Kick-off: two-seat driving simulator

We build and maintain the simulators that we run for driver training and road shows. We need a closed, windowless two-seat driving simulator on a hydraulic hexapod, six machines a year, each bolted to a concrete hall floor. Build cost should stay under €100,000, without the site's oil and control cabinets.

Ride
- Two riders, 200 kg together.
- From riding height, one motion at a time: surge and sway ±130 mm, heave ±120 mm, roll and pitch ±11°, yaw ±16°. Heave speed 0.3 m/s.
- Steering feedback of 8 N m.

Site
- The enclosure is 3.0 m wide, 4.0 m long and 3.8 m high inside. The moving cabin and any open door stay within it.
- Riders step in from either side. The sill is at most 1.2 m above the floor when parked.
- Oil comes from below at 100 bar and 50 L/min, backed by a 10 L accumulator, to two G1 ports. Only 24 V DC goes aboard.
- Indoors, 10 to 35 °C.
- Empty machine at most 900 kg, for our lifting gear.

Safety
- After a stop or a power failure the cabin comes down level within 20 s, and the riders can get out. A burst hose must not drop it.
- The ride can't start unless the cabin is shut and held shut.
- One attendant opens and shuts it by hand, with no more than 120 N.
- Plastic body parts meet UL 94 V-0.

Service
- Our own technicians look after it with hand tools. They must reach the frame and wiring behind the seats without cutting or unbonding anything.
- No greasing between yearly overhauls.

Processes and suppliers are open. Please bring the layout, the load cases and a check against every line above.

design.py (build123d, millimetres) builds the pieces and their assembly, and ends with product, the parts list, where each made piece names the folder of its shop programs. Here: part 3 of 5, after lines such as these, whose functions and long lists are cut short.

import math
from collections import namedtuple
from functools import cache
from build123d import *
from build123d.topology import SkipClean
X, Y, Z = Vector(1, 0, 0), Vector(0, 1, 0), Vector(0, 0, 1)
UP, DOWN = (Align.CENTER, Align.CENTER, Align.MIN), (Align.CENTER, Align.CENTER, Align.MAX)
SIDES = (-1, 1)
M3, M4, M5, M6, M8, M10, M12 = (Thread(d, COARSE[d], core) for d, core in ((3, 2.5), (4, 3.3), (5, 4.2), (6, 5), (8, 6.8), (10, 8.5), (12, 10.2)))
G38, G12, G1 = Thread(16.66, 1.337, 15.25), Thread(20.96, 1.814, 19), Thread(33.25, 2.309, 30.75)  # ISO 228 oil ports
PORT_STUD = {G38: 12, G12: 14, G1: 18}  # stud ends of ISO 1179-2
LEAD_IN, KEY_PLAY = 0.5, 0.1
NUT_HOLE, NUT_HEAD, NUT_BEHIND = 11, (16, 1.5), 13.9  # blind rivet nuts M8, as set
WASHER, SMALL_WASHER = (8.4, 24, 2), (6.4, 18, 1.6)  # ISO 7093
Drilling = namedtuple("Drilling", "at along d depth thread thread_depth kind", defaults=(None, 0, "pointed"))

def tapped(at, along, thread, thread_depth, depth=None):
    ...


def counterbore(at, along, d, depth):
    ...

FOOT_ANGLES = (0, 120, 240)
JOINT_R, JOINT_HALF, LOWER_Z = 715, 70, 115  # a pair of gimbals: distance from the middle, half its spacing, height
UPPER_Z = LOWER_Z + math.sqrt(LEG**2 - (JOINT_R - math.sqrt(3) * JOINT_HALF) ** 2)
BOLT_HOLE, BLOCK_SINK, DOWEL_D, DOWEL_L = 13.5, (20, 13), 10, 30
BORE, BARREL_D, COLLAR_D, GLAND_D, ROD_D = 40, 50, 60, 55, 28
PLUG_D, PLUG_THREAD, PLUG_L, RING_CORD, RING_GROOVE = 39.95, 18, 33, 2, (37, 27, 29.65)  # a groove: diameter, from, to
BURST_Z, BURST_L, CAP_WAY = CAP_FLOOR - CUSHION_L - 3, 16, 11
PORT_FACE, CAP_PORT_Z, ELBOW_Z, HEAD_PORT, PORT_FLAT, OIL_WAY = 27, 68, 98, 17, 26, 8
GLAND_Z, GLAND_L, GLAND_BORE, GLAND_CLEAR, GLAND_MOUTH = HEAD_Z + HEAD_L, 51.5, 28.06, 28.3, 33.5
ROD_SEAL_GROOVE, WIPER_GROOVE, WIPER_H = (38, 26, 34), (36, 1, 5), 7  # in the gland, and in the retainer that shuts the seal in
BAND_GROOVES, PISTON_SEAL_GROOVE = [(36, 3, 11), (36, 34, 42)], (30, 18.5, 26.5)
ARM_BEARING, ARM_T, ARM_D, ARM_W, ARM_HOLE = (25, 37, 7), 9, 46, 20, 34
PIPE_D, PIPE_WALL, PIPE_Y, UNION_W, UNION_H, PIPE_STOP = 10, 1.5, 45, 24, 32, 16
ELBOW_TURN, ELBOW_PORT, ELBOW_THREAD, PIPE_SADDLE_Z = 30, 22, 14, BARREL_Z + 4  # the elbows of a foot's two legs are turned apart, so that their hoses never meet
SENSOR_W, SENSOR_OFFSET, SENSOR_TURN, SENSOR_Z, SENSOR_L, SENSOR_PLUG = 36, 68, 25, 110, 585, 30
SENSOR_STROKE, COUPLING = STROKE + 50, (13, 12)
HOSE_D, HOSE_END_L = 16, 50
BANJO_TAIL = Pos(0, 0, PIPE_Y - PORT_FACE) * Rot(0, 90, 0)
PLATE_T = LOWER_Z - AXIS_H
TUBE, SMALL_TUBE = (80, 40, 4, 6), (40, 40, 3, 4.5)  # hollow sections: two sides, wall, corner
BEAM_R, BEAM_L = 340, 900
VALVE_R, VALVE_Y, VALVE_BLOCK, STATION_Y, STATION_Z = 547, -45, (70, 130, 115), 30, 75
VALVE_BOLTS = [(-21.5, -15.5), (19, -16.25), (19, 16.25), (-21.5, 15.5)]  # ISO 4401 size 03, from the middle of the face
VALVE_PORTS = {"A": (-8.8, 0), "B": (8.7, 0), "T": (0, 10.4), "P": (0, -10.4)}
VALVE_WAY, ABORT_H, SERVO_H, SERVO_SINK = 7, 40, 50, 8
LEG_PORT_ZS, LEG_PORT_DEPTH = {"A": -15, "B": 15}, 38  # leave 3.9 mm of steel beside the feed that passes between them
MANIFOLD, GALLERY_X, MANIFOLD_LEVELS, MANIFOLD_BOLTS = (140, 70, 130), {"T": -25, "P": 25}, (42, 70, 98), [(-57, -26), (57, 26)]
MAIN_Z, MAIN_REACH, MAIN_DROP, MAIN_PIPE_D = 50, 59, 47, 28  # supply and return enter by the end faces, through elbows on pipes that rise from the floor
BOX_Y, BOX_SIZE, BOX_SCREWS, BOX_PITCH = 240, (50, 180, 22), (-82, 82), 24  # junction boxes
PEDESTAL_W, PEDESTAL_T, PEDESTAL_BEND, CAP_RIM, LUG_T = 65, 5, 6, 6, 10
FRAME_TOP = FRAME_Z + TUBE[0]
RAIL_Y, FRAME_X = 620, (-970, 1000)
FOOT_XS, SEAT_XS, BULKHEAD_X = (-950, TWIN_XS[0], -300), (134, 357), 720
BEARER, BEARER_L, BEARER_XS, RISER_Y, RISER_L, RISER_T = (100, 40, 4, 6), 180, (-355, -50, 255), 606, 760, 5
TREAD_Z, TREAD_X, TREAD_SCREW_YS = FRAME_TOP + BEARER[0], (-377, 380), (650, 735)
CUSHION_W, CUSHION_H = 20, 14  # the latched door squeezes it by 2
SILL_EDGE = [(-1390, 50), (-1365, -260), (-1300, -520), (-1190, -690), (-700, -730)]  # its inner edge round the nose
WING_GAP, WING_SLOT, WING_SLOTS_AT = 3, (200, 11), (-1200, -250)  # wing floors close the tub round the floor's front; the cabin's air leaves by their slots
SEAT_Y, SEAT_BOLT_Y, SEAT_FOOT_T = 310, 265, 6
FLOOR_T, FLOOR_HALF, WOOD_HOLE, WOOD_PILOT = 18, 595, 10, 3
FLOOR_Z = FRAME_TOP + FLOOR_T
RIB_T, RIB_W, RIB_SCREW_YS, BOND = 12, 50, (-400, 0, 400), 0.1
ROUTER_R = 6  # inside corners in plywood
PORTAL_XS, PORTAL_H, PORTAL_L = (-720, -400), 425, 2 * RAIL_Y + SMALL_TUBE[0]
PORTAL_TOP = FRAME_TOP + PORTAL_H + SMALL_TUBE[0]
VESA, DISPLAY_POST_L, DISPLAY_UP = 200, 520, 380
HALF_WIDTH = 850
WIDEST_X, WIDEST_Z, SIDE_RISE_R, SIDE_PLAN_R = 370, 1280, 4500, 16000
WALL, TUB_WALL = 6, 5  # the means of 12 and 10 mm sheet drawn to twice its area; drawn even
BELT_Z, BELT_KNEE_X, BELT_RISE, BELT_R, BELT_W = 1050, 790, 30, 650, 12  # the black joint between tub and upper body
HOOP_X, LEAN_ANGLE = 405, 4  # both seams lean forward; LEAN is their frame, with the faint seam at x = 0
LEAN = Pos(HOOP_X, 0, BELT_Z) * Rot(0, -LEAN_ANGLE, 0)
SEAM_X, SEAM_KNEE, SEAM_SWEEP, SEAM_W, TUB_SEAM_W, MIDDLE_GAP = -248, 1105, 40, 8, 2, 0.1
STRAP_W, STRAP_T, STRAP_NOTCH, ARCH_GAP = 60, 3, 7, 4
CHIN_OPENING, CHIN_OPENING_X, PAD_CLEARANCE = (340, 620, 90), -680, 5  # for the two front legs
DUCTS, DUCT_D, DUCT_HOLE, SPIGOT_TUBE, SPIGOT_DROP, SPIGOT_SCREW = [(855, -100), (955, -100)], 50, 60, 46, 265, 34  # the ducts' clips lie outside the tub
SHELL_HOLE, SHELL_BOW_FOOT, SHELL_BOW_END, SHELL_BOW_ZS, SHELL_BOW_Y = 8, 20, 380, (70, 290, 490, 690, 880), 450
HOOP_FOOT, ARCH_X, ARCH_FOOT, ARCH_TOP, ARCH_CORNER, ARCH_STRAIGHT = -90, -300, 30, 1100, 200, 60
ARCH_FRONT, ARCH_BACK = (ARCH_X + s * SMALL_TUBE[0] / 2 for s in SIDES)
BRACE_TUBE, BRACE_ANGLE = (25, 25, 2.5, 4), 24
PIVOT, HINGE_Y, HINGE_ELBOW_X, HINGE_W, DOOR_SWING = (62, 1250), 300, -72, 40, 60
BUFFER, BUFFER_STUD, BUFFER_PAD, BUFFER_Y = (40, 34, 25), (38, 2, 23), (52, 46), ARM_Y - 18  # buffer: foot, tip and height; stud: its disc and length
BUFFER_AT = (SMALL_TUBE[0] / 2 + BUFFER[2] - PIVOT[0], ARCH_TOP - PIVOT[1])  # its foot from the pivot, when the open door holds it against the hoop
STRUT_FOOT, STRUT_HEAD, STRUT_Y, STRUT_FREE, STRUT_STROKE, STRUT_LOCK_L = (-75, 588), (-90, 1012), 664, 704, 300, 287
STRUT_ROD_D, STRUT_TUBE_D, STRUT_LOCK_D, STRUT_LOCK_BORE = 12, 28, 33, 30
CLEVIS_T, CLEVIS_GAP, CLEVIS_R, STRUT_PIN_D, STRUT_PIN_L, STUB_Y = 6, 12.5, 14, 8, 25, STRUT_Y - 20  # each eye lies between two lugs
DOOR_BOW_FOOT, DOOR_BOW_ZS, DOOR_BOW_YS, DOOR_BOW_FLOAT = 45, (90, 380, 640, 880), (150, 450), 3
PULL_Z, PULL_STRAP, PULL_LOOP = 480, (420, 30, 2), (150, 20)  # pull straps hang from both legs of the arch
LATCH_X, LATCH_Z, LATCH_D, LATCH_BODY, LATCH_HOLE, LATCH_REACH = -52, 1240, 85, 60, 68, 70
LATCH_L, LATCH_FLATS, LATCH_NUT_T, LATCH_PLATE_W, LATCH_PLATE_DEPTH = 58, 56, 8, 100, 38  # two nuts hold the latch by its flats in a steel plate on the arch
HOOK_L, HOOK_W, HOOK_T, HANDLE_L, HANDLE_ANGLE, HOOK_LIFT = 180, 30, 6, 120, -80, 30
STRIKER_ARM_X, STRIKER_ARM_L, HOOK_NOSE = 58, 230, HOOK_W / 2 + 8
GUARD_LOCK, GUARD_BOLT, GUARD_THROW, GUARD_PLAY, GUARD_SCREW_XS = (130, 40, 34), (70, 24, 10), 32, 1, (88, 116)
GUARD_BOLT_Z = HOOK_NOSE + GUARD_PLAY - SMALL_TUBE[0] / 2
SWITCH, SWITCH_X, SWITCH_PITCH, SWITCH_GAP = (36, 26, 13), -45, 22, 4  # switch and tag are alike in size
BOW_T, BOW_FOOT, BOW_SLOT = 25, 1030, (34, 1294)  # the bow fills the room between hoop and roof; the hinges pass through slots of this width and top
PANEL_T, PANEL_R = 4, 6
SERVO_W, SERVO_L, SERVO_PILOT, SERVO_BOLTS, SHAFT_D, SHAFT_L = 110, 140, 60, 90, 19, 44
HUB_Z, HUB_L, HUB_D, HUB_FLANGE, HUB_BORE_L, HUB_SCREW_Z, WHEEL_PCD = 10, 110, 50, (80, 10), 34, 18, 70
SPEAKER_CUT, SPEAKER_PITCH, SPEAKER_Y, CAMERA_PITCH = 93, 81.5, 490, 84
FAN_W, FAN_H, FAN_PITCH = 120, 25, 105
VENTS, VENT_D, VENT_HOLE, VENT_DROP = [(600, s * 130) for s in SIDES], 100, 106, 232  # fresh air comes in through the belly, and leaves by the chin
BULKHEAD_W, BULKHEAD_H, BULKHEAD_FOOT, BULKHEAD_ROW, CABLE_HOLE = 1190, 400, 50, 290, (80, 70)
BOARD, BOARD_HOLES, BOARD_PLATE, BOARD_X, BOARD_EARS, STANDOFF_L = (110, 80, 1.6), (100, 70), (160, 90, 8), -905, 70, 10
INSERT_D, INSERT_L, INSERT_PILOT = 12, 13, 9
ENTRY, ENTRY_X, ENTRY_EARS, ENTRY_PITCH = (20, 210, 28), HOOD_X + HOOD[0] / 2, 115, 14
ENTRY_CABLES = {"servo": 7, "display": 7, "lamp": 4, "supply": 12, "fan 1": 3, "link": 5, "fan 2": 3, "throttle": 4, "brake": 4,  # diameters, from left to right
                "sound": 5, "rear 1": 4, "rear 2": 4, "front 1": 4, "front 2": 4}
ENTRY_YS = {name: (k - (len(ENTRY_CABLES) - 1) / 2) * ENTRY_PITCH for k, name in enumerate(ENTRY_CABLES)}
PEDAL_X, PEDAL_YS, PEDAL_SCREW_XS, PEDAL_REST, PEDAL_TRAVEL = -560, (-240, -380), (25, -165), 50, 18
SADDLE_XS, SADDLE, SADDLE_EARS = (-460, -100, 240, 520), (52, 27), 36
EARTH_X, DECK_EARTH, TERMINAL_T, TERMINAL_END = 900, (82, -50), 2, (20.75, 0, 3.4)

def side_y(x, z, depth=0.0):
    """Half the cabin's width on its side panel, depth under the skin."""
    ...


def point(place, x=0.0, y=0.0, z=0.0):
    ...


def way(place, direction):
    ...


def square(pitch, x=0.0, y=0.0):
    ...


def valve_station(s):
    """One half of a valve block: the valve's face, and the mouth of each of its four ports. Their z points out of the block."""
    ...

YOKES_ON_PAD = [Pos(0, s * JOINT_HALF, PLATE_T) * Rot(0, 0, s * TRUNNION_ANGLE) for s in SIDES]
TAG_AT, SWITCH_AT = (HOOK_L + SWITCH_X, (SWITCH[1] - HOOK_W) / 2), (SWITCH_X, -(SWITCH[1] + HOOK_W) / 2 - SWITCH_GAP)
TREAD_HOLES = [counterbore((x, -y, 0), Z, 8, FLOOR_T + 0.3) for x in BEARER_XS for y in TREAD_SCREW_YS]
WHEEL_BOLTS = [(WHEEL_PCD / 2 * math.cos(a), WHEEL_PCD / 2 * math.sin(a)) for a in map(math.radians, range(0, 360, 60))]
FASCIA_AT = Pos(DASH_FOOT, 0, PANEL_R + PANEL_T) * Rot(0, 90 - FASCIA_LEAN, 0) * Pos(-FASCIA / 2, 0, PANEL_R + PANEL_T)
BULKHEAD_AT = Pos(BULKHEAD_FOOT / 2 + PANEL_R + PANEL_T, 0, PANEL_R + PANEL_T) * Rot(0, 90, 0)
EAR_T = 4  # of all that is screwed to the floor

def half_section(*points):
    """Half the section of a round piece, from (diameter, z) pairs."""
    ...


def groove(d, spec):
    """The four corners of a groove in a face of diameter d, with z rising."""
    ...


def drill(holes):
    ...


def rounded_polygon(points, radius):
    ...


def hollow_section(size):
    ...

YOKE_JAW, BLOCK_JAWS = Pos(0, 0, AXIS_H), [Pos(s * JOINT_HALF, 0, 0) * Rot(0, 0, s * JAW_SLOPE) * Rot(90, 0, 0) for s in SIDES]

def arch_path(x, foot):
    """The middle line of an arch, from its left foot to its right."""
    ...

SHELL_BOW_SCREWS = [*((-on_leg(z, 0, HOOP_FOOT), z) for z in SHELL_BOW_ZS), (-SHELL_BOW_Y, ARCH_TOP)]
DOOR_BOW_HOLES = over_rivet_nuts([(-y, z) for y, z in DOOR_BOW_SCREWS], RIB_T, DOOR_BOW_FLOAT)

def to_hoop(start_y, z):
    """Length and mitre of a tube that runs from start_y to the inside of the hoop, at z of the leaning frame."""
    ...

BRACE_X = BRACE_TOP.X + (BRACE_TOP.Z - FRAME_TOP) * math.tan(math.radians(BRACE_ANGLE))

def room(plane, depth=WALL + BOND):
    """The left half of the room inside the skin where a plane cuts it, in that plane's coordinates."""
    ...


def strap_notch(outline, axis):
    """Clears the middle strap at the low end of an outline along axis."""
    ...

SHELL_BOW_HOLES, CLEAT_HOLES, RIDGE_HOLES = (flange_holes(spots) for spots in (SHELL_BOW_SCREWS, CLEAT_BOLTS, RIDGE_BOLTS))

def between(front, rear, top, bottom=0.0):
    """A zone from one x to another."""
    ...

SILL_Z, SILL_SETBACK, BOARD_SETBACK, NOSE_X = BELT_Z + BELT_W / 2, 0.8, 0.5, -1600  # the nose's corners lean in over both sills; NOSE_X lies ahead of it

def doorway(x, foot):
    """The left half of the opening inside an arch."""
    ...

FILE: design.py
def make_shell_bow():
    """A flange inside a rear shell, which lies against the front of the hoop."""
    with BuildPart() as bow:
        with BuildSketch():
            add(room(Plane(SHELL_BOWS[0])))
            add(room(Plane(SHELL_BOWS[0]).offset(RIB_T)), mode=Mode.INTERSECT)
            add(between(-HALF_WIDTH, -SHELL_BOW_END, 2 * ARCH_TOP, SHELL_BOW_FOOT), mode=Mode.INTERSECT)
            add(doorway(0, HOOP_FOOT), mode=Mode.SUBTRACT)
        extrude(amount=RIB_T, dir=Z)
        drill(SHELL_BOW_HOLES)
    return bow.part


def make_door_bow():
    """A flange inside the door's skins, seen from the nose; it clears the strap and the latch's plate."""
    skin = room(Plane(LEAN * Plane.YZ.offset(ARCH_FRONT - RIB_T).location), WALL)
    latch = point(LEAN.inverse() * LATCH_PLATE, 0, 0, CLEVIS_T + PAD_CLEARANCE)
    with BuildPart() as bow:
        with BuildSketch():
            add(skin)
            add(between(-HALF_WIDTH, 0, 2 * ARCH_TOP, DOOR_BOW_FOOT), mode=Mode.INTERSECT)
            add(doorway(ARCH_X, ARCH_FOOT), mode=Mode.SUBTRACT)
            mirror(about=Plane.YZ)
            with Locations((0, skin.bounding_box().max.Y)):
                SlotCenterToCenter(STRAP_W, 2 * STRAP_NOTCH, mode=Mode.SUBTRACT)
            with Locations((-latch.Y, latch.Z)):
                RectangleRounded(RIB_W, LATCH_PLATE_W + 20, ROUTER_R, align=(Align.MAX, Align.CENTER), mode=Mode.SUBTRACT)
        extrude(amount=RIB_T, dir=Z)
        drill(DOOR_BOW_HOLES)
    return bow.part


def make_roof_bow():
    """Stands on the hoop; the rear shells lie on it across the roof."""
    half, (slot_w, slot_top) = SMALL_TUBE[0] / 2 + BOND, BOW_SLOT
    flat = arch_path(0, HOOP_FOOT).edges().sort_by(Axis.Z)[-1].length
    with BuildPart() as bow:
        with BuildSketch():
            add(room(Plane(LEAN * Plane.YZ.offset(BOW_T / 2).location), WALL))
            add(between(-HALF_WIDTH, 0, 2 * BOW_FOOT, BOW_FOOT), mode=Mode.INTERSECT)
            RectangleRounded(flat + 2 * (ARCH_CORNER + half), 2 * (ARCH_TOP + half), ARCH_CORNER + half, mode=Mode.SUBTRACT)
            with Locations((-HINGE_Y, 0)):
                RectangleRounded(slot_w, 2 * slot_top, ROUTER_R, mode=Mode.SUBTRACT)
            mirror(about=Plane.YZ)
        extrude(amount=BOW_T, dir=Z)
    return bow.part


def make_door_sill():
    with BuildPart() as sill:
        with BuildSketch():
            with Locations((SILL_SETBACK, 0)):
                add(room(Plane.XY.offset(SILL_Z), WALL))
            add(room(Plane.XY.offset(SILL_Z), RIB_W), mode=Mode.SUBTRACT)
            add(between(NOSE_X, 0, -RIB_T / 2 - BOND, -HALF_WIDTH), mode=Mode.INTERSECT)
        extrude(amount=RIB_T, dir=Z)
    return sill.part


def make_sill_board():
    front, rear = TREAD_X
    with BuildPart() as board:
        with BuildSketch() as outline:
            with Locations((BOARD_SETBACK, 0)):
                add(room(Plane.XY.offset(TREAD_Z)))
            add(between(NOSE_X, rear, -MIDDLE_GAP, -HALF_WIDTH), mode=Mode.INTERSECT)
            add(rounded_polygon([*SILL_EDGE, (front - 100, SILL_EDGE[-1][1]), (front, -RAIL_Y - TUBE[1]), (front, -RISER_Y), (2 * rear, -RISER_Y), (2 * rear, SILL_EDGE[0][1])], 25), mode=Mode.SUBTRACT)
            fillet(outline.vertices().group_by(Axis.X)[-1].sort_by(Axis.Y)[-1], 25)
        extrude(amount=FLOOR_T, dir=Z)
        drill(TREAD_HOLES)
    return board.part


def make_sill_cushion():
    with BuildPart() as strip:
        with BuildSketch():
            add(room(Plane.XY.offset(TREAD_Z)))
            add(room(Plane.XY.offset(TREAD_Z), WALL + CUSHION_W), mode=Mode.SUBTRACT)
            add(between(NOSE_X, 0, 0, -HALF_WIDTH), mode=Mode.INTERSECT)
            mirror(about=Plane.XZ)
        extrude(amount=CUSHION_H, dir=Z)
    return strip.part


def make_wing_floor():
    post = SMALL_TUBE[0] + 2 * WING_GAP
    with BuildPart() as wing:
        with BuildSketch() as outline:
            add(room(Plane.XY.offset(FRAME_TOP)))
            add(between(NOSE_X, PORTAL_XS[1] + post / 2 - ROUTER_R, -MIDDLE_GAP, -HALF_WIDTH), mode=Mode.INTERSECT)
            add(strap_notch(outline.sketch, Axis.X), mode=Mode.SUBTRACT)
            RectangleRounded(2 * (WING_GAP - FRAME_X[0]), 2 * (FLOOR_HALF + WING_GAP), ROUTER_R, mode=Mode.SUBTRACT)
            with Locations(*[(x, -FLOOR_HALF) for x in PORTAL_XS]):
                RectangleRounded(post, 2 * (RAIL_Y - FLOOR_HALF + 4) + post, ROUTER_R, mode=Mode.SUBTRACT)
            with Locations(WING_SLOTS_AT), GridLocations(1, 45, 1, 7):
                SlotOverall(*WING_SLOT, mode=Mode.SUBTRACT)
        extrude(amount=RIB_T, dir=Z)
    return wing.part


# ---- Standard parts
CAP_HEADS = {3: (5.5, 2.5), 4: (7, 3), 5: (8.5, 4), 6: (10, 5), 8: (13, 6), 12: (18, 10)}  # ISO 4762: head and key
BUTTON_HEADS = {6: (10.5, 3.3, 4), 8: (14, 4.4, 5)}  # ISO 7380: head, height and key


def hexagon(across, z=0.0):
    with BuildSketch(Plane.XY.offset(z)) as outline:
        RegularPolygon(across / 2, 6, major_radius=False)
    return outline.sketch


def shank(d, length):
    return [(0, -length), (0.85 * d, -length), (d, 0.075 * d - length), (d, 0)]


def make_cap_screw(d, length):
    head, key = CAP_HEADS[d]
    with BuildPart() as screw:
        revolve(half_section(*shank(d, length), (head, 0), (head, 0.9 * d), (head - 0.2 * d, d), (0, d)), Axis.Z)
        extrude(hexagon(key, d), -0.55 * d, mode=Mode.SUBTRACT)
    return screw.part


def make_button_screw(d, length):
    head, high, key = BUTTON_HEADS[d]
    with BuildPart() as screw:
        revolve(half_section(*shank(d, length), (head, 0), (head, 0.2 * high), (0.85 * head, 0.6 * high), (0.55 * head, high), (0, high)), Axis.Z)
        extrude(hexagon(key, high), -0.6 * high, mode=Mode.SUBTRACT)
    return screw.part


def make_shoulder_screw(d, thread, thread_l, head, high, key, length=12):
    with BuildPart() as screw:
        revolve(half_section(*shank(thread, thread_l), (d - 0.03, 0), (d - 0.03, length), (head, length), (head, length + high), (0, length + high)), Axis.Z)
        extrude(hexagon(key, length + high), -0.6 * high, mode=Mode.SUBTRACT)
    return screw.part


def make_set_screw():
    with BuildPart() as screw:
        revolve(half_section(*shank(8, 12), (0, 0)), Axis.Z)
        extrude(hexagon(4), -5, mode=Mode.SUBTRACT)
    return screw.part


def make_wood_screw(length):
    with BuildPart() as screw:
        revolve(half_section((0, -length), (0.8, -length), (4.2, 3.4 - length), (4.2, 0), (8, 0), (8, 2), (5.2, 3.5), (0, 3.5)), Axis.Z)
        extrude(hexagon(3, 3.5), -2, mode=Mode.SUBTRACT)
    return screw.part


def make_anchor():
    """What stands above the floor of a bonded anchor: stud, washer and nut."""
    with BuildPart() as anchor:
        revolve(half_section((0, -PLATE_T), (16, -PLATE_T), (16, 0), (30, 0), (30, 3), (16, 3), (16, 20), (14, 21), (0, 21)), Axis.Z)
        extrude(hexagon(24, 3), 14)
    return anchor.part


def make_lock_nut(d, across, flats, high):
    with BuildPart() as nut:
        extrude(hexagon(across), flats)
        revolve(half_section((0, flats), (across - 0.5, flats), (0.8 * across, high), (0, high)), Axis.Z)
        Hole(d / 2)
    return nut.part


def make_wood_insert():
    with BuildPart() as insert:
        revolve(half_section((M6.d, -INSERT_L), (INSERT_PILOT, -INSERT_L), (INSERT_D, 2 - INSERT_L), (INSERT_D, 0), (M6.d, 0)), Axis.Z)
        extrude(hexagon(M6.d + KEY_PLAY), -4, mode=Mode.SUBTRACT)
    return insert.part


def make_rivet_nut(wall):
    """As set: its neck has folded to a collar behind the tube's wall."""
    (head, high), shank_d, collar, neck = NUT_HEAD, NUT_HOLE, 1.35 * NUT_HOLE, 9
    with BuildPart() as nut:
        revolve(half_section((M8.d, -NUT_BEHIND), (shank_d - 0.1, -NUT_BEHIND), (shank_d - 0.1, -wall - 1.8), (collar, -wall - 1.8), (collar, -wall), (shank_d, -wall), (shank_d, 0),
                             (head, 0), (head, high), (neck, high), (neck, M8.d - NUT_BEHIND), (M8.d, M8.d - NUT_BEHIND)), Axis.Z)
    return nut.part


def make_earth_terminal():
    end, _, high = TERMINAL_END
    with BuildPart() as terminal:
        with BuildSketch():
            SlotCenterPoint((3.5, 0), (0, 0), 12.5)
            Circle(4.2, mode=Mode.SUBTRACT)
        extrude(amount=TERMINAL_T)
        with BuildSketch(Plane.YZ.offset(end)), Locations((0, high)):
            Circle(high - 0.05)
        extrude(amount=-11)
        drill([Drilling(TERMINAL_END, -X, 4.8, 9)])
    return terminal.part


def make_dowel():
    with BuildPart() as dowel:
        Cylinder(DOWEL_D / 2, DOWEL_L, align=UP)
        chamfer(dowel.edges().filter_by(GeomType.CIRCLE), 1)
    return dowel.part


def make_standoff():
    with BuildPart() as standoff:
        extrude(hexagon(5.5), STANDOFF_L)
        Cylinder(1.5, 6, align=DOWN)
        drill([Drilling((0, 0, STANDOFF_L), -Z, 3, 7)])
    return standoff.part


def make_bush(bore, wall, length, flange):
    outer = bore + 2 * wall
    with BuildPart() as bush:
        revolve(half_section((bore, 0.3 - length), (bore + 0.6, -length), (outer - 0.4, -length), (outer, 0.6 - length), (outer, 0), (flange, 0), (flange, wall),
                             (bore + wall, wall), (bore, wall / 2)), Axis.Z)
    return bush.part


def make_ring(bore, outer, high):
    with BuildPart() as ring:
        Cylinder(outer / 2, high, align=UP)
        Hole(bore / 2)
    return ring.part


EXTERNAL_CIRCLIP_T = 1.2  # ring thickness
EXTERNAL_CIRCLIP_LUG = 4.4  # height of the lugs, across the ring
EXTERNAL_CIRCLIP_B = 3  # ring's width opposite the gap
EXTERNAL_CIRCLIP_HOLE = 2  # plier holes
EXTERNAL_CIRCLIP_WIDE = 4  # width of a lug, along the ring
EXTERNAL_CIRCLIP_GROOVE = 23.9  # groove diameter
EXTERNAL_CIRCLIP_GAP = 4.2  # gap between the lugs, fitted


def make_external_circlip_ring():
    inner = EXTERNAL_CIRCLIP_GROOVE / 2  # it sits on the groove's floor
    across = EXTERNAL_CIRCLIP_GAP / 2 + EXTERNAL_CIRCLIP_WIDE / 2  # from the middle to a plier hole
    with BuildPart() as ring:
        with BuildSketch() as flat:
            with Locations((0, 0.2 * EXTERNAL_CIRCLIP_B)):
                Circle(inner + 0.8 * EXTERNAL_CIRCLIP_B)  # off centre: the ring thins towards its lugs
            with Locations((-across, -0.6 * inner), (across, -0.6 * inner)):
                Rectangle(EXTERNAL_CIRCLIP_WIDE, inner + EXTERNAL_CIRCLIP_LUG, align=(Align.CENTER, Align.MAX))
            Circle(inner + EXTERNAL_CIRCLIP_LUG, mode=Mode.INTERSECT)
            Circle(inner, mode=Mode.SUBTRACT)
            Rectangle(EXTERNAL_CIRCLIP_GAP, inner + 2 * EXTERNAL_CIRCLIP_LUG, align=(Align.CENTER, Align.MAX), mode=Mode.SUBTRACT)
            fillet(flat.vertices(), 0.15 * EXTERNAL_CIRCLIP_B)
            down = math.sqrt((inner + EXTERNAL_CIRCLIP_LUG - EXTERNAL_CIRCLIP_HOLE) ** 2 - across**2)
            with Locations((-across, -down), (across, -down)):
                Circle(EXTERNAL_CIRCLIP_HOLE / 2, mode=Mode.SUBTRACT)  # for the pliers
        extrude(amount=EXTERNAL_CIRCLIP_T)
    return ring.part


def make_o_ring():
    with BuildPart() as ring:
        Torus((RING_GROOVE[0] + RING_CORD) / 2, RING_CORD / 2)
    return ring.part


ROD_SEAL_ID = 28  # rod diameter
ROD_SEAL_OD = 38  # groove diameter
ROD_SEAL_H = 7  # height of the seal


def make_rod_seal_seal():
    r, w = ROD_SEAL_ID / 2, (ROD_SEAL_OD - ROD_SEAL_ID) / 2
    m = r + w / 2
    with BuildPart() as seal:
        with BuildSketch(Plane.XZ):
            with BuildLine():  # heel, outer lip, the open U, inner lip; the flanks stand back behind the lips
                Polyline((m, 0.55 * ROD_SEAL_H), (m - 0.2 * w, ROD_SEAL_H), (r + 0.12 * w, ROD_SEAL_H), (r, 0.82 * ROD_SEAL_H), (r + 0.05 * w, 0.4 * ROD_SEAL_H), (r + 0.02 * w, 0.06 * ROD_SEAL_H), (r + 0.07 * w, 0),
                         (r + 0.93 * w, 0), (r + 0.98 * w, 0.06 * ROD_SEAL_H), (r + 0.95 * w, 0.4 * ROD_SEAL_H), (r + w, 0.82 * ROD_SEAL_H), (r + 0.88 * w, ROD_SEAL_H), (m + 0.2 * w, ROD_SEAL_H), (m, 0.55 * ROD_SEAL_H))
            make_face()
            fillet(vertices().sort_by(lambda v: abs(v.X - m) + abs(v.Z - 0.55 * ROD_SEAL_H))[0], 0.1 * w)
        revolve(axis=Axis.Z)
    return seal.part


def make_guide_band():
    with BuildPart() as band:
        with BuildSketch():
            Circle(BORE / 2 - 0.03)
            Circle(BAND_GROOVES[0][0] / 2, mode=Mode.SUBTRACT)
            Rectangle(BORE, 2, align=(Align.MIN, Align.CENTER), mode=Mode.SUBTRACT)
        extrude(amount=7.8)
    return band.part


def make_piston_seal():
    root = PISTON_SEAL_GROOVE[0]
    with BuildPart() as seal:
        revolve(half_section((root, 0), (BORE - 3, 0), (BORE + 1.4, 3), (BORE + 1.4, 4.8), (BORE - 3, 7.8), (root, 7.8), (root, 6), (root + 3, 3.9), (root, 1.8)), Axis.Z)
    return seal.part


def make_wiper():
    outer, heel = WIPER_GROOVE[0] + 0.4, WIPER_GROOVE[2] - WIPER_GROOVE[1]
    with BuildPart() as wiper:
        revolve(half_section((ROD_D + 1, 0), (outer, 0), (outer, heel), (GLAND_MOUTH - 0.5, heel), (ROD_D + 1, WIPER_H), (ROD_D - 0.6, WIPER_H), (ROD_D + 1, heel)), Axis.Z)
    return wiper.part


# ---- Bought hydraulics and sensors
def make_hose_end():
    with BuildPart() as end:
        Cylinder(G38.d / 2, PORT_STUD[G38], align=DOWN)
        extrude(hexagon(22), 8)
        extrude(hexagon(19, 10), 11)
        Cylinder(7, HOSE_END_L, align=UP)
        with Locations((0, 0, HOSE_END_L)):
            Cylinder(10, 26, align=DOWN)
        Hole(4)
    return end.part


def make_hose_banjo():
    """Its eye stands on z = 0, round a hollow bolt; the hose leaves along x."""
    with BuildPart() as banjo:
        Cylinder(UNION_W / 2 + 1, UNION_H, align=UP)
        chamfer(banjo.edges().filter_by(GeomType.CIRCLE), 2)
        with Locations(BANJO_TAIL):
            Cylinder(7, HOSE_END_L, align=UP)
            with Locations((0, 0, HOSE_END_L)):
                Cylinder(10, 26, align=DOWN)
        drill([Drilling((0, 0, 0), Z, G38.d, UNION_H), Drilling(BANJO_TAIL.position - Z * 8, Z, 20, 16), Drilling(BANJO_TAIL.position, X, OIL_WAY, HOSE_END_L)])
    return banjo.part


def union_nut():
    """The cutting-ring end of a fitting, for a pipe that leaves along z."""
    with BuildPart() as nut:
        extrude(hexagon(19, UNION_W / 2), 18)
        drill([Drilling((0, 0, PIPE_STOP), Z, PIPE_D, 20)])
    return nut.part


def make_pipe_elbow():
    """The pipe leaves along z, and the hose screws in along y."""
    with BuildPart() as elbow:
        Cylinder(10, UNION_W)
        with Locations(Plane.XZ.offset(-ELBOW_PORT)):
            Cylinder(11, ELBOW_PORT, align=UP)
        add(union_nut())
        drill([Drilling((0, 0, 0), Z, PIPE_D - 2 * PIPE_WALL, 20), Drilling((0, ELBOW_PORT, 0), -Y, OIL_WAY, ELBOW_PORT + 4, G38, ELBOW_THREAD)])
    return elbow.part


def make_pipe_banjo():
    """The pipe leaves along z; the hollow bolt passes along y, through a ring of oil."""
    with BuildPart() as banjo:
        with Locations((0, PORT_FACE - PIPE_Y, 0)):
            Box(UNION_W, UNION_H, UNION_W, align=(Align.CENTER, Align.MIN, Align.CENTER))
        chamfer(banjo.edges().filter_by(Axis.Y), 2)
        add(union_nut())
        drill([Drilling((0, 0, 0), Z, PIPE_D - 2 * PIPE_WALL, 20), Drilling((0, PORT_FACE - PIPE_Y, 0), Y, G38.d, UNION_H), Drilling((0, -8, 0), Y, 20, 16)])
    return banjo.part


def make_banjo_bolt():
    level = PIPE_Y - PORT_FACE - UNION_H
    with BuildPart() as bolt:
        Cylinder(G38.d / 2, UNION_H + PORT_STUD[G38], align=DOWN)
        extrude(hexagon(22), 7)
        drill([Drilling((0, 0, level + 4), -Z, OIL_WAY + 1, UNION_H + PORT_STUD[G38]), Drilling((0, -G38.d, level), Y, PIPE_D - 2 * PIPE_WALL, 2 * G38.d)])
    return bolt.part


def make_pipe_saddle():
    with BuildPart() as saddle:
        with BuildSketch():
            Circle(BARREL_D / 2 + 1)
            SlotCenterPoint((0, PIPE_Y / 2), (0, 0), PIPE_D + 8)
            Circle(BARREL_D / 2, mode=Mode.SUBTRACT)
            with Locations((0, PIPE_Y)):
                Circle(PIPE_D / 2, mode=Mode.SUBTRACT)
        extrude(amount=12)
    return saddle.part


def make_burst_valve():
    return make_ring(OIL_WAY, G38.d, BURST_L)


def make_main_elbow():
    """On a G1 stud along z; the pipe leaves along x."""
    with BuildPart() as elbow:
        Cylinder(G1.d / 2, PORT_STUD[G1], align=DOWN)
        extrude(hexagon(41), 10)
        extrude(hexagon(41, 14), 22)
        Cylinder(18, MAIN_REACH + 18, align=UP)
        with Locations(Plane.YZ.shift_origin((0, 0, MAIN_REACH))):
            Cylinder(17, MAIN_DROP, align=UP)
        with BuildSketch(Plane.YZ.offset(MAIN_DROP)), Locations((0, MAIN_REACH)):
            add(hexagon(41))
        extrude(amount=-22)
        drill([Drilling((0, 0, -PORT_STUD[G1]), Z, 23, MAIN_REACH + 30), Drilling((0, 0, MAIN_REACH), X, 22, MAIN_DROP), Drilling((MAIN_DROP, 0, MAIN_REACH), -X, MAIN_PIPE_D, 16)])
    return elbow.part


def make_tube_plug(size):
    w, h, wall, corner = size
    with BuildPart() as cap:
        with BuildSketch():
            RectangleRounded(w, h, corner)
        extrude(amount=4)
        chamfer(cap.edges().group_by(Axis.Z)[-1], 1.5)
        extrude(hollow_section((w - 2 * wall, h - 2 * wall, 1.2, corner - wall)), -12)
    return cap.part


def make_screw_plug(size, head, high, key):
    with BuildPart() as stopper:
        Cylinder(size.d / 2, PORT_STUD[size], align=DOWN)
        Cylinder(head / 2, high, align=UP)
        extrude(hexagon(key, high), -key, mode=Mode.SUBTRACT)
    return stopper.part


def valve_face(high, ways):
    drill([Drilling((x, y, 0), Z, 5.5, high) for x, y in VALVE_BOLTS] + [Drilling((x, y, 0), Z, VALVE_WAY, ways) for x, y in VALVE_PORTS.values()])


ABORT_PLUG, SERVO_PLUG = (77, 0, 66), (0, 0, 100)


def make_abort_valve():
    """Its solenoid is on one end, and the switch that watches its spool on the other."""
    with BuildPart() as valve:
        Box(80, 46, ABORT_H, align=UP)
        with Locations((65, 0, ABORT_H / 2)):
            Cylinder(18, 50, rotation=(0, 90, 0))
        with Locations((-55, 0, ABORT_H / 2)):
            Cylinder(13, 30, rotation=(0, 90, 0))
        with Locations(ABORT_PLUG):
            Box(24, 24, 34, align=DOWN)
        valve_face(ABORT_H, ABORT_H)
    return valve.part


def make_servo_valve():
    with BuildPart() as valve:
        Box(88, 46, SERVO_H, align=UP)
        with Locations((0, 0, SERVO_H / 2)):
            Cylinder(19, 124, rotation=(0, 90, 0))
        Box(76, 20, SERVO_H + 32, align=UP)
        with Locations(SERVO_PLUG):
            Cylinder(8, 20, align=DOWN)
        valve_face(SERVO_H, 10)
        drill([counterbore((x, y, SERVO_H), -Z, 9.5, SERVO_SINK) for x, y in VALVE_BOLTS])
    return valve.part


def make_accumulator():
    with BuildPart() as vessel:
        with Locations((0, 0, 14)):
            Cylinder(58, 120, align=UP)
        fillet(vessel.edges().filter_by(GeomType.CIRCLE), 40)
        Cylinder(14, 146, align=UP)
        extrude(hexagon(36), 16)
        Cylinder(G12.d / 2, PORT_STUD[G12], align=DOWN)
        drill([Drilling((0, 0, -PORT_STUD[G12]), Z, 12, 30)])
    return vessel.part


def make_stroke_sensor():
    with BuildPart() as sensor:
        Box(SENSOR_W, SENSOR_W, SENSOR_L, align=UP)
        chamfer(sensor.edges().filter_by(Axis.Z), 3)
        with PolarLocations(SENSOR_W / 2, 4), Locations((0, 0, 14)):
            Box(3, 5, SENSOR_L - 28, align=UP, mode=Mode.SUBTRACT)
        Cylinder(8, SENSOR_PLUG, align=DOWN)
        drill([Drilling((0, 0, SENSOR_L), -Z, 8.1, SENSOR_STROKE + 65)])
    return sensor.part


def make_sensor_rod():
    with BuildPart() as rod:
        Cylinder(4, SENSOR_STROKE + COUPLING[1] + 60, align=DOWN)
        Cylinder(COUPLING[0] / 2, COUPLING[1], align=DOWN)
        Cylinder(2.5, ARM_T + 8, align=UP)
    return rod.part


BOX_SOCKETS = [(0, (k - 2.5) * BOX_PITCH, BOX_SIZE[2] + 25) for k in range(6)]


def make_junction_box():
    with BuildPart() as box:
        Box(*BOX_SIZE, align=UP)
        fillet(box.edges().filter_by(Axis.Z), 6)
        with Locations(*BOX_SOCKETS):
            Cylinder(7.5, 25, align=DOWN)
        drill([Drilling((0, y, 0), Z, 4.5, BOX_SIZE[2]) for y in BOX_SCREWS])
    return box.part


# ---- Bought door fittings
def strut_eye():
    with BuildPart() as eye:
        with BuildSketch():
            Circle(8)
            Rectangle(24, 9, align=(Align.MIN, Align.CENTER))
            Circle(4.05, mode=Mode.SUBTRACT)
        extrude(amount=5, both=True)
    return eye.part


def make_gas_spring_tube():
    with BuildPart() as tube:
        add(strut_eye())
        with Locations(Plane.YZ.offset(24)):
            Cylinder(STRUT_TUBE_D / 2, 353, align=UP)
        drill([Drilling((30, 0, 0), X, STRUT_ROD_D + 0.2, 347)])
    return tube.part


def make_gas_spring_rod():
    with BuildPart() as rod:
        add(strut_eye())
        with Locations(Plane.YZ.offset(24)):
            Cylinder(STRUT_ROD_D / 2, 348, align=UP)
    return rod.part


def make_strut_lock():
    with BuildPart() as lock:
        with Locations(Plane.YZ.offset(24)):
            Cylinder(STRUT_LOCK_D / 2, STRUT_LOCK_L, align=UP)
        drill([Drilling((24, 0, 0), X, STRUT_ROD_D, 3), Drilling((27, 0, 0), X, STRUT_LOCK_BORE, STRUT_LOCK_L)])
    return lock.part


def make_door_stop():
    (foot, tip, high), (disc, thick, _) = BUFFER, BUFFER_STUD
    with BuildPart() as buffer:
        revolve(half_section((0, thick), (disc, thick), (disc, 0), (foot, 0), (tip, high), (0, high)), Axis.Z)
        fillet(buffer.edges().sort_by(Axis.Z)[-1], 3)
    return buffer.part


def make_stop_stud():
    disc, thick, length = BUFFER_STUD
    with BuildPart() as bolt:
        revolve(half_section(*shank(M8.d, length), (disc, 0), (disc, thick), (0, thick)), Axis.Z)
    return bolt.part


def make_pull_strap():
    (length, wide, thick), (loop_l, loop_h) = PULL_STRAP, PULL_LOOP
    with BuildPart() as strap:
        with BuildSketch(Plane.XZ):
            with Locations((-wide, 0)):
                Rectangle(length, thick, align=Align.MIN)
            with Locations((length - loop_l / 2, loop_h / 2)):
                SlotOverall(loop_l, loop_h)
                SlotOverall(loop_l - 2 * thick, loop_h - 2 * thick, mode=Mode.SUBTRACT)
        extrude(amount=wide / 2, both=True)
        Hole(WASHER[0] / 2)
    return strap.part


def make_guard_lock():
    long, wide, thick = GUARD_BOLT
    with BuildPart() as lock:
        Box(*GUARD_LOCK, align=(Align.MIN, Align.CENTER, Align.MIN))
        fillet(lock.edges().filter_by(Axis.Z), 3)
        with Locations((0, 0, GUARD_BOLT_Z + thick / 2)):
            Box(2 * long, wide + 0.2, thick + 0.2, mode=Mode.SUBTRACT)
        drill([Drilling((x, 0, 0), Z, 6.6, GUARD_LOCK[2]) for x in GUARD_SCREW_XS])
    return lock.part


def make_guard_bolt():
    with BuildPart() as bolt:
        Box(*GUARD_BOLT, align=(Align.MIN, Align.CENTER, Align.MIN))
        chamfer(bolt.edges().group_by(Axis.X)[0], 1.5)
    return bolt.part


def make_latch_housing():
    with BuildPart() as housing:
        revolve(half_section((16.1, -30), (48, -30), (48, -LATCH_L), (LATCH_BODY, -LATCH_L), (LATCH_BODY, 0), (LATCH_D, 0), (LATCH_D, 2), (LATCH_D - 8, 6), (60, 6), (54, 2),
                             (54, -12), (16.1, -12)), Axis.Z)
        with Locations((0, 0, -20)), GridLocations(1, LATCH_FLATS + LATCH_BODY, 1, 2):
            Box(LATCH_BODY, LATCH_BODY, LATCH_L, align=DOWN, mode=Mode.SUBTRACT)
    return housing.part


def make_latch_nut():
    with BuildPart() as nut:
        extrude(hexagon(70), LATCH_NUT_T)
        Hole(LATCH_BODY / 2)
    return nut.part


def make_latch_knob():
    with BuildPart() as knob:
        revolve(half_section((0, -LATCH_REACH), (20, -LATCH_REACH), (20, -30.1), (16, -30.1), (16, -11.9), (53, -11.9), (53, 10), (47, 14), (0, 16)), Axis.Z)
        with Locations((0, 0, -LATCH_REACH)):
            Box(10, 10, HOOK_T - 0.3, align=DOWN)
        drill([Drilling((0, 0, -LATCH_REACH - HOOK_T), Z, 6, 20)])
    return knob.part


def make_door_switch():
    with BuildPart() as switch:
        Box(*SWITCH, align=UP)
        fillet(switch.edges().filter_by(Axis.Z), 2)
        drill([Drilling((s * SWITCH_PITCH / 2, 0, 0), Z, 4.5, SWITCH[2]) for s in SIDES])
    return switch.part


# ---- Bought cockpit units
SEAT_SIDE = [(-130, 130), (330, 70), (440, 90), (660, 930), (650, 1020), (575, 1030), (520, 790), (365, 215), (300, 175), (-130, 235)]
BOLSTER_SIDE = [(-110, 150), (420, 100), (590, 760), (470, 770), (270, 310), (-110, 290)]


def make_seat():
    with BuildPart() as seat:
        with BuildSketch(Plane.XZ):
            add(rounded_polygon(SEAT_SIDE, 30))
        extrude(amount=180, both=True)
        with BuildSketch(Plane.XZ.offset(175), Plane.XZ.offset(-235)):
            add(rounded_polygon(BOLSTER_SIDE, 45))
        extrude(amount=60)
        with Locations(*[(x, 0) for x in SEAT_XS]):
            Box(40, 2 * SEAT_BOLT_Y + 30, SEAT_FOOT_T, align=UP)
            Box(30, 340, 120, align=UP)
        drill([Drilling((x, s * SEAT_BOLT_Y, 0), Z, 10, SEAT_FOOT_T) for x in SEAT_XS for s in SIDES])
    return seat.part


def make_display():
    with BuildPart() as display:
        Box(320, 420, 25, align=UP)
        with Locations((0, 0, 25)):
            Box(570, 970, 30, align=UP)
        with Locations((0, 0, 55)):
            Box(530, 940, 2, align=DOWN, mode=Mode.SUBTRACT)
        drill([Drilling((x, y, 0), Z, 6, 14) for x, y in square(VESA)])
    return display.part


def make_steering_motor():
    with BuildPart() as motor:
        Box(SERVO_W, SERVO_W, SERVO_L, align=DOWN)
        chamfer(motor.edges().filter_by(Axis.Z), 5)
        Cylinder(SERVO_PILOT / 2, 3, align=UP)
        drill([Drilling((0, 0, 3), -Z, SHAFT_D + 0.05, 63), *(Drilling((x, y, 0), -Z, 6, 16) for x, y in square(SERVO_BOLTS))])
    return motor.part


def make_steering_shaft():
    with BuildPart() as shaft:
        with Locations((0, 0, SHAFT_L)):
            Cylinder(SHAFT_D / 2 - 0.015, SHAFT_L + PANEL_T + 60, align=DOWN)
        with Locations((SHAFT_D / 2 - 1.5, 0, HUB_Z + HUB_SCREW_Z)):
            Box(3, SHAFT_D, 16, align=(Align.MIN, Align.CENTER, Align.CENTER), mode=Mode.SUBTRACT)
    return shaft.part


def make_steering_wheel():
    with BuildPart() as wheel:
        with BuildSketch():
            Circle(45)
            with PolarLocations(75, 3, -90, 270):
                Rectangle(140, 36)
            with Locations(*WHEEL_BOLTS):
                Circle(2.75, mode=Mode.SUBTRACT)
        extrude(amount=4)
        with Locations((0, 0, 2)):
            Torus(146, 14, rotation=(0, 0, 180))
    return wheel.part


PEDAL_AXIS_H = 22


def make_pedal_base():
    with BuildPart() as base:
        with Locations((sum(PEDAL_SCREW_XS) / 2, 0)):
            Box(214, 96, EAR_T, align=UP)
        with GridLocations(1, 86, 1, 2):
            Box(30, 10, PEDAL_AXIS_H + 12, align=UP)
        with Locations((0, 0, PEDAL_AXIS_H)):
            Cylinder(5, 96, rotation=(90, 0, 0))
        drill([Drilling((x, 0, 0), Z, 4.6, EAR_T) for x in PEDAL_SCREW_XS])
    return base.part


def make_pedal():
    with BuildPart() as pedal:
        with BuildSketch(Plane.XZ):
            Circle(12)
            with PolarLocations(110, 1, 180 - PEDAL_REST):
                RectangleRounded(220, 10, 4)
            Circle(5.05, mode=Mode.SUBTRACT)
        extrude(amount=37.8, both=True)
    return pedal.part


def make_speaker():
    with BuildPart() as speaker:
        with BuildSketch():
            RectangleRounded(102, 102, 14)
            with Locations(*square(SPEAKER_PITCH)):
                Circle(2.25, mode=Mode.SUBTRACT)
        extrude(amount=EAR_T)
        revolve(half_section((0, 0), (90, 0), (60, -21), (60, -37), (0, -37)), Axis.Z)
        revolve(half_section((0, EAR_T), (86, EAR_T), (24, -14), (0, -9)), Axis.Z, mode=Mode.SUBTRACT)
    return speaker.part


def make_fan_frame():
    with BuildPart() as frame:
        with BuildSketch():
            RectangleRounded(FAN_W, FAN_W, 6)
            Circle(57.8, mode=Mode.SUBTRACT)
            with Locations(*square(FAN_PITCH)):
                Circle(2.25, mode=Mode.SUBTRACT)
        extrude(amount=FAN_H)
        with BuildSketch():
            Circle(21)
            with GridLocations(10, 1, 11, 1):
                Rectangle(2, 118)
            Circle(58.5, mode=Mode.INTERSECT)
        extrude(amount=2)
        Cylinder(4, 20, align=UP)
    return frame.part


def make_fan_rotor():
    with BuildPart() as rotor:
        with Locations((0, 0, 13)):
            Cylinder(21, 20)
            with PolarLocations(37, 7):
                Box(36, 24, 1.5, rotation=(35, 0, 0))
        Cylinder(4.05, 20, align=UP, mode=Mode.SUBTRACT)
    return rotor.part


def eared_box(size, ears):
    with BuildPart() as box:
        Box(*size, align=UP)
        fillet(box.edges().filter_by(Axis.Z), 5)
        Box(24, 2 * ears + 16, EAR_T, align=UP)
        drill([Drilling((0, s * ears, 0), Z, 4.6, EAR_T) for s in SIDES])
    return box.part


AMPLIFIER, FUSE_BOX, STOP_BOX, STOP_EARS = (130, 170, 45), (90, 170, 40), (68, 68, 53), 44
LAMP, LAMP_Y, SMOKE_DETECTOR = (50, 70, 26), 140, (70, 45)
HOOP_HOLES = ([tapped((0, y + s * STOP_EARS, ARCH_TOP - SMALL_TUBE[0] / 2), Z, M4, 5) for y in (-LAMP_Y, 0, LAMP_Y) for s in SIDES]
              + [tapped((-SMALL_TUBE[0] / 2, s * y, z), X, M6, 6) for y, z in SHELL_BOW_SCREWS for s in SIDES])


def make_camera():
    with BuildPart() as camera:
        add(eared_box((44, 66, 28), CAMERA_PITCH / 2))
        Cylinder(9, 36, align=UP)
    return camera.part


def make_smoke_detector():
    d, high = SMOKE_DETECTOR
    with BuildPart() as detector:
        revolve(half_section((0, 0), (d, 0), *groove(d, (d - 16, high - 18, high - 10)), (d - 12, high), (0, high)), Axis.Z)
        Box(24, 2 * STOP_EARS + 16, EAR_T, align=UP)
        drill([Drilling((0, s * STOP_EARS, 0), Z, 4.6, EAR_T) for s in SIDES])
    return detector.part

def make_cable_entry():
    with BuildPart() as frame:
        Box(*ENTRY, align=UP)
        Box(ENTRY[0], 2 * ENTRY_EARS + 16, EAR_T, align=UP)
        drill([Drilling((-ENTRY[0] / 2, ENTRY_YS[name], ENTRY[2] / 2), X, d, ENTRY[0]) for name, d in ENTRY_CABLES.items()])
        drill([Drilling((0, s * ENTRY_EARS, 0), Z, 4.6, EAR_T) for s in SIDES])
    return frame.part


def make_stop_button():
    with BuildPart() as button:
        revolve(half_section((0, 0), (29.5, 0), (29.5, 11), (24, 11), (24, 22), (40, 24), (40, 34), (30, 39), (0, 39)), Axis.Z)
    return button.part


def make_duct_spigot():
    with BuildPart() as spigot:
        Cylinder(SPIGOT_SCREW + 9, EAR_T, align=UP)
        Cylinder(SPIGOT_TUBE / 2, SPIGOT_DROP, align=DOWN)
        Hole(SPIGOT_TUBE / 2 - 2)
        drill([Drilling((0, s * SPIGOT_SCREW, 0), Z, 4.6, EAR_T) for s in SIDES])
    return spigot.part


def make_cable_grip(cables):
    with BuildPart() as grip:
        Cylinder(SPIGOT_TUBE / 2 - 1.5, 20, align=DOWN)
        drill([Drilling((x, y, 0), -Z, d, 20) for x, y, d in cables.values()])
    return grip.part


def make_grommet():
    hole = CABLE_HOLE[0]
    with BuildPart() as grommet:
        revolve(half_section((hole - 10, 3), (hole - 10, -PANEL_T - 3), (hole + 10, -PANEL_T - 3), *groove(hole + 10, (hole, -PANEL_T, 0)), (hole + 10, 3)), Axis.Z)
    return grommet.part


def make_cable_saddle():
    wide, high = SADDLE
    with BuildPart() as saddle:
        Box(16, wide + 5, high + 2.5, align=UP)
        Box(16, 2 * SADDLE_EARS + 14, EAR_T, align=UP)
        Box(16, wide, high, align=UP, mode=Mode.SUBTRACT)
        drill([Drilling((0, s * SADDLE_EARS, 0), Z, 4.6, EAR_T) for s in SIDES])
    return saddle.part


def make_air_duct():
    with BuildPart() as duct:
        with BuildSketch():
            RectangleRounded(FAN_W, FAN_W, 6)
        extrude(amount=EAR_T)
        Cylinder(VENT_D / 2, VENT_DROP, align=DOWN)
        Hole(VENT_D / 2 - 2)
        drill([Drilling((x, y, 0), Z, 4.6, EAR_T) for x, y in square(FAN_PITCH)])
    return duct.part


# ---- Places
FLIP = Rot(180, 0, 0)
FEET = [Rot(0, 0, a) * Pos(JOINT_R, 0, 0) for a in FOOT_ANGLES]
FLANKS = [Rot(0, 0, a + 60) for a in FOOT_ANGLES]  # the three sides of the base; x points outward
HEADS = [flank * Pos(JOINT_R, 0, UPPER_Z) * Plane.YZ.location for flank in FLANKS]
YOKES = [foot * yoke for foot in FEET for yoke in YOKES_ON_PAD]
VALVE_BLOCKS = [flank * Pos(VALVE_R, VALVE_Y, PLATE_T) for flank in FLANKS]
MAIN_PORTS = [Rot(0, 0, a) * Pos(MANIFOLD[0] / 2, 0, PLATE_T + MAIN_Z) * Rot(0, 90, 0) for a in (0, 180)]
BOXES = [flank * Pos(BEAM_R, BOX_Y, PLATE_T + TUBE[1]) for flank in FLANKS]
Leg = namedtuple("Leg", "n side foot flank at top cross sensor elbow valve ports")


def lay_leg(foot, side):
    flank = (foot + (side - 1) // 2) % 3
    jaw, block = HEADS[flank] * BLOCK_JAWS[side < 0], VALVE_BLOCKS[flank]
    low, high = point(FEET[foot], 0, side * JOINT_HALF, LOWER_Z), jaw.position
    at = Plane(low, x_dir=Z.cross(high - low), z_dir=high - low).location
    pin = (low - high).cross(way(jaw, X))
    top, cross = Plane(high, x_dir=pin.cross(low - high), z_dir=low - high).location, Plane(high, x_dir=way(jaw, X), z_dir=way(jaw, X).cross(pin)).location
    valve, mouths = valve_station(-side)
    elbow = at * Pos(0, PIPE_Y, ELBOW_Z) * Rot(0, 0, side * ELBOW_TURN)
    return Leg(2 * foot + (3 - side) // 2, side, foot, flank, at, top, cross, at * Rot(0, 0, -side * SENSOR_TURN), elbow, block * valve, {name: block * mouth for name, mouth in mouths.items()})


LEGS = [lay_leg(foot, side) for foot in range(3) for side in (1, -1)]
GIMBALS, FORKS = [at for leg in LEGS for at in (leg.at, leg.cross)], [at for leg in LEGS for at in (leg.at, leg.top)]
OUTWARD = Rot(-90, 0, 0)  # turns z to y


def hose_ends(leg):
    """The straight ends of a leg's hoses: at the cap, at the elbow, and at ports T and P of its valve."""
    return [leg.at * Pos(0, PORT_FACE, CAP_PORT_Z) * OUTWARD, leg.elbow * Pos(0, ELBOW_PORT, 0) * OUTWARD, *(leg.ports[name] for name in GALLERY_X)]


def feed_ends(leg):
    """Where a leg's valve draws from the manifold and returns to it."""
    side, level = {1: (1, 0), 4: (1, 1), 3: (1, 2), 2: (-1, 0), 5: (-1, 1), 6: (-1, 2)}[leg.n]
    return [Pos(x, side * MANIFOLD[1] / 2, PLATE_T + MANIFOLD_LEVELS[level]) * Rot(-90 * side, 0, 0) for x in GALLERY_X.values()]


def lying(origin, along):
    """A tube that runs level with its first side upright."""
    return Plane(origin, x_dir=Z, z_dir=along).location


def upright(x, y, z, frame=LEAN):
    """A plate that stands in the side view; its thickness runs from y toward -y."""
    return frame * Pos(x, y, z) * Rot(90, 0, 0)


def across(spot, y, facing, frame=LEAN):
    """A round part on an axis across the cabin; its z points to facing times y."""
    return frame * Pos(spot[0], y, spot[1]) * Rot(-90 * facing, 0, 0)


def plate_pair(spot, inner):
    """Two equal plates whose inner faces lie inner from the middle."""
    return [upright(spot[0], y, spot[1]) for y in (-inner, inner + LUG_T)]


def clevis_pairs(spot):
    """The two lugs beside each gas spring's eye."""
    return [upright(spot[0], s * STRUT_Y + y, spot[1]) for s in SIDES for y in (-CLEVIS_GAP / 2, CLEVIS_GAP / 2 + CLEVIS_T)]


def facing_pair(x, frame=Location()):
    """Two equal flanges, left and right, that stand across the cabin with their backs at x."""
    return [frame * Plane((x - shift, 0, 0), x_dir=Y * s, z_dir=X * s).location for s, shift in ((1, RIB_T), (-1, 0))]


def strut_end(own, other, side):
    a, b = (point(LEAN, x, side * STRUT_Y, z) for x, z in (own, other))
    return Plane(a, x_dir=b - a, z_dir=Y).location


DOOR_ARCH, DOOR_PATH = LEAN * Pos(ARCH_X, 0, 0), arch_path(ARCH_X, ARCH_FOOT)
ARCH_ENDS = [DOOR_ARCH * Plane(DOOR_PATH @ k, x_dir=X, z_dir=(DOOR_PATH % k) * s).location for k, s in enumerate(SIDES)]
DOOR_BOW = LEAN * Plane((ARCH_FRONT, 0, 0), x_dir=-Y, z_dir=-X).location
SHELL_BOWS = facing_pair(-SMALL_TUBE[0] / 2, LEAN)
BRACES = [Pos(BRACE_X, s * RAIL_Y, FRAME_TOP) * Rot(0, -BRACE_ANGLE, 0) for s in SIDES]
STUBS = [LEAN * lying((0, s * STUB_Y, STRUT_FOOT[1]), Y * s) for s in SIDES]
STRUT_PINS = [across(spot, s * (STRUT_Y + STRUT_PIN_L - CLEVIS_GAP / 2 - CLEVIS_T), -s) for s in SIDES for spot in (STRUT_FOOT, STRUT_HEAD)]
BUFFERS = [LEAN * Pos(PIVOT[0], 0, PIVOT[1]) * Rot(0, -DOOR_SWING, 0) * Plane((BUFFER_AT[0], s * BUFFER_Y, BUFFER_AT[1]), x_dir=Y, z_dir=-X).location for s in SIDES]
LATCH = Pos(LATCH_X, -side_y(LATCH_X, LATCH_Z), LATCH_Z) * Rot(0, 0, math.degrees((LATCH_X - WIDEST_X) / SIDE_PLAN_R)) * Rot(90 + math.degrees((WIDEST_Z - LATCH_Z) / SIDE_RISE_R), 0, 0)
LATCH_KEYED = LATCH * Rot(0, 0, LEAN_ANGLE)
LATCH_PLATE = LATCH_KEYED * Pos(0, 0, -LATCH_PLATE_DEPTH - CLEVIS_T)
HOOK = LATCH * Pos(0, 0, -LATCH_REACH - HOOK_T)
CATCH = point(HOOK, HOOK_L, 0, HOOK_T / 2)
STRIKER_Y = to_hoop(SMALL_TUBE[0], CATCH.Z - BELT_Z - SMALL_TUBE[0] / 2)[0]  # the striker's arm lies against the inside of the hoop
STRIKER = upright(CATCH.X, LUG_T - STRIKER_Y, CATCH.Z, Location())
STRIKER_ARM = lying((CATCH.X + STRIKER_ARM_X, -STRIKER_Y - SMALL_TUBE[0] / 2, CATCH.Z), X)
GUARD = Pos(point(STRIKER_ARM, SMALL_TUBE[0] / 2))
DOOR_SWITCH, SWITCH_TAG = STRIKER * Pos(*SWITCH_AT, LUG_T), HOOK * Pos(TAG_AT) * FLIP
DASH = Pos(PORTAL_XS[1], 0, PORTAL_TOP + LUG_T)
COLUMN = DASH * FASCIA_AT * Pos(0, -SEAT_Y, 0)
WHEEL = COLUMN * Pos(0, 0, HUB_Z + HUB_L)
DISPLAY = Pos(PORTAL_XS[0] + SMALL_TUBE[0] / 2, 0, PORTAL_TOP + DISPLAY_UP) * Rot(0, 90, 0)
BULKHEAD = Pos(BULKHEAD_X, 0, FLOOR_Z)
BOARD_SEAT = Pos(BOARD_X, 0, FLOOR_Z) * Rot(0, 0, 90)
BOARD_PLACE = BOARD_SEAT * Pos(0, 0, BOARD_PLATE[2] + STANDOFF_L)
SPEAKERS = [DASH * FASCIA_AT * Pos(0, s * SPEAKER_Y, 0) for s in SIDES] + [BULKHEAD * BULKHEAD_AT * Pos(-BULKHEAD_ROW, s * SPEAKER_Y, -PANEL_T) * FLIP for s in SIDES]
FANS = [Pos(x, y, FLOOR_Z + EAR_T + FAN_H) * FLIP for x, y in VENTS]
EARTHS = [Pos(*DECK_EARTH, PLATE_T), Pos(EARTH_X, -RAIL_Y, FRAME_TOP + NUT_HEAD[1])]
PEDALS = [Pos(PEDAL_X, y, FLOOR_Z) for y in PEDAL_YS]
STOP_STATION = LEAN * Pos(0, 0, ARCH_TOP - SMALL_TUBE[0] / 2) * FLIP
SMOKE_ALARM, CABIN_LAMP = (Pos(0, s * LAMP_Y, 0) * STOP_STATION for s in SIDES)


# ---- Hoses, cables and ducts
def run(d, finish, *stops):
    """A cable through (body, point) or (body, point, direction); a direction that is left out follows the neighbours."""
    spots = [Vector(stop[1]) for stop in stops]
    steps = [(b - a).normalized() for a, b in zip(spots, spots[1:])]
    ways = [Vector(stop[2]) if len(stop) > 2 else a + b for stop, a, b in zip(stops, [steps[0], *steps], [*steps, steps[-1]])]
    return {"d": d, "finish": finish, "through": [[stop[0], spot, w.normalized()] for stop, spot, w in zip(stops, spots, ways)]}


def leaves(body, place, height=HOSE_END_L):
    return body, point(place, 0, 0, height), way(place, Z)


def enters(body, place, height=HOSE_END_L):
    return body, point(place, 0, 0, height), way(place, -Z)


def on(body, *spots):
    return [(body, spot) for spot in spots]


HOSE_LOOPS = [  # from the foot: outward, sideways, up
    [(85, 32, 282), (205, 70, 225), (248, 165, 100), (175, 275, 40), (20, 300, 32), (-175, 372, 58)],
    [(115, 85, 318), (245, 105, 262), (295, 185, 120), (215, 305, 30), (30, 325, 35), (-170, 378, 85)],
]
FEED_BENDS = {1: [(105, 195, 35), (130, 190, 95)], 2: [(105, -205, 65), (90, -175, 65)], 3: [(-120, 190, 95), (-120, 195, 130)],  # of each valve's hoses T and P, near the manifold
              4: [(25, 225, 80), (20, 215, 105)], 5: [(-30, -230, 90), (5, -235, 95)], 6: [(-80, -165, 105), (-150, -190, 130)]}
FEED_BOWS = [[(-60, 190, 75), (-210, 160, 80)], [(-65, 210, 85), (-220, 185, 80)]]  # from the valve block, for the shallow and the deep port
DUCT_RUNS = [
    [(890, -120, 510), (990, -190, 345), (1155, -300, 235), (1250, -540, 120), (1060, -925, 40), (890, -775, 27), (735, -565, 85), (625, -550, 105)],
    [(985, -120, 505), (1070, -190, 350), (1205, -280, 250), (1315, -420, 120), (1230, -735, 30), (1075, -525, 27), (870, -480, 70), (730, -480, 90)],
]
DUCT_FEET = [(560, -505, 0), (650, -455, 0)]
EARTH_GREEN = "#6fa32a plastic"


def leg_lines(leg):
    s, barrel, ends, flank = leg.side, f"barrel {leg.n}", hose_ends(leg), FLANKS[leg.flank]
    lines = [run(HOSE_D, "black rubber", leaves(barrel, end), *on("base", *(point(FEET[leg.foot], x, s * y, z) for x, y, z in loop)), enters("base", leg.ports[name] * BANJO_TAIL))
             for end, loop, name in zip(ends, HOSE_LOOPS, LEG_PORT_ZS)]
    for start, name, bend in zip(feed_ends(leg), GALLERY_X, FEED_BENDS[leg.n]):
        bow = [point(VALVE_BLOCKS[leg.flank], x, -s * y, z) for x, y, z in FEED_BOWS[s * VALVE_PORTS[name][1] > 0][::-1]]
        lines.append(run(HOSE_D, "black rubber", leaves("base", start), *on("base", bend, *bow), enters("base", leg.ports[name])))
    sockets = [BOXES[leg.flank] * Pos(spot) for spot in (BOX_SOCKETS[:3] if s > 0 else BOX_SOCKETS[:2:-1])]
    lines.append(run(6, "grey plastic", leaves(barrel, leg.sensor * Pos(0, -SENSOR_OFFSET, SENSOR_Z) * FLIP, SENSOR_PLUG),
                     *on("base", *(point(FEET[leg.foot], x, s * y, z) for x, y, z in ((25, 175, 88), (40, 250, 70), (-80, 300, 100))),
                         *(point(flank, 425, y, 150) for y in sorted({-s * (BOX_Y + 110), BOX_Y - s * 110}))),
                     enters("base", sockets[0], 0)))
    for plug, seat, spots in ((leg.valve * Pos(0, 0, ABORT_H) * Pos(SERVO_PLUG), sockets[1], [(310 - 10 * s, 20 - 30 * s, 125)]), (leg.valve * Pos(ABORT_PLUG), sockets[2], [(375 - 10 * s, 20 - 30 * s, 172)])):
        over = point(flank.inverse() * seat, 0, -45, 50 + 8 * s)
        lines.append(run(6, "grey plastic", leaves("base", plug, 0), *on("base", *(point(flank, *spot) for spot in (*spots, over + X * (spots[0][0] - BEAM_R) / 2))), enters("base", seat, 0)))
    return lines


def base_lines():
    trunks = [run(10, "grey plastic", ("base", point(box, 0, BOX_SIZE[1] / 2, 12), way(box, Y)), ("base", point(box, -50, 150, 14)), ("base", point(box, -110, 110, 0)),
                  ("base", point(box, -120, 60, -PLATE_T - TUBE[1]), -Z)) for box in BOXES]
    ducts = [run(DUCT_D, "#8b9496 plastic", ("cabin", (x, y, FLOOR_Z - SPIGOT_DROP), -Z), *on("base", *spots), ("base", foot, -Z))
             for (x, y), spots, foot in zip(DUCTS, DUCT_RUNS, DUCT_FEET)]
    earth = run(6, EARTH_GREEN, ("base", point(EARTHS[0], *TERMINAL_END), X), ("base", point(EARTHS[0], 35, 0, TERMINAL_END[2]), X), ("base", point(EARTHS[0], 58, 0, -PLATE_T), -Z))
    mains = [run(MAIN_PIPE_D, "zinc steel", *(("base", point(port, x, 0, MAIN_REACH), -Z) for x in (MAIN_DROP, PLATE_T + MAIN_Z))) for port in MAIN_PORTS]
    return [*trunks, *ducts, earth, *mains]


BOARD_PLUGS = {"supply": (-40, -23), "link": (-22, -32), "throttle": (-4, -32), "brake": (12, -32), "fan 1": (-32, 31), "fan 2": (-18, 31)}
LANES = {"supply": (-19, 7), "bus": (-9, 7), "halt": (-2, 7), "camera": (5, 7), "video": (13, 7), "sound": (21, 7),  # y and height of each cable in the saddles
         "smoke": (-22, 19), "door": (-16, 19), "fan 1": (-11, 19), "lock": (-6, 19), "link": (0, 19), "rear 1": (5.5, 19), "rear 2": (10.5, 19), "fan 2": (15, 19),
         "stop": (21, 19), "lamp": (21, 19)}  # the stop's lead passes only the last saddle, and the lamp's only the others
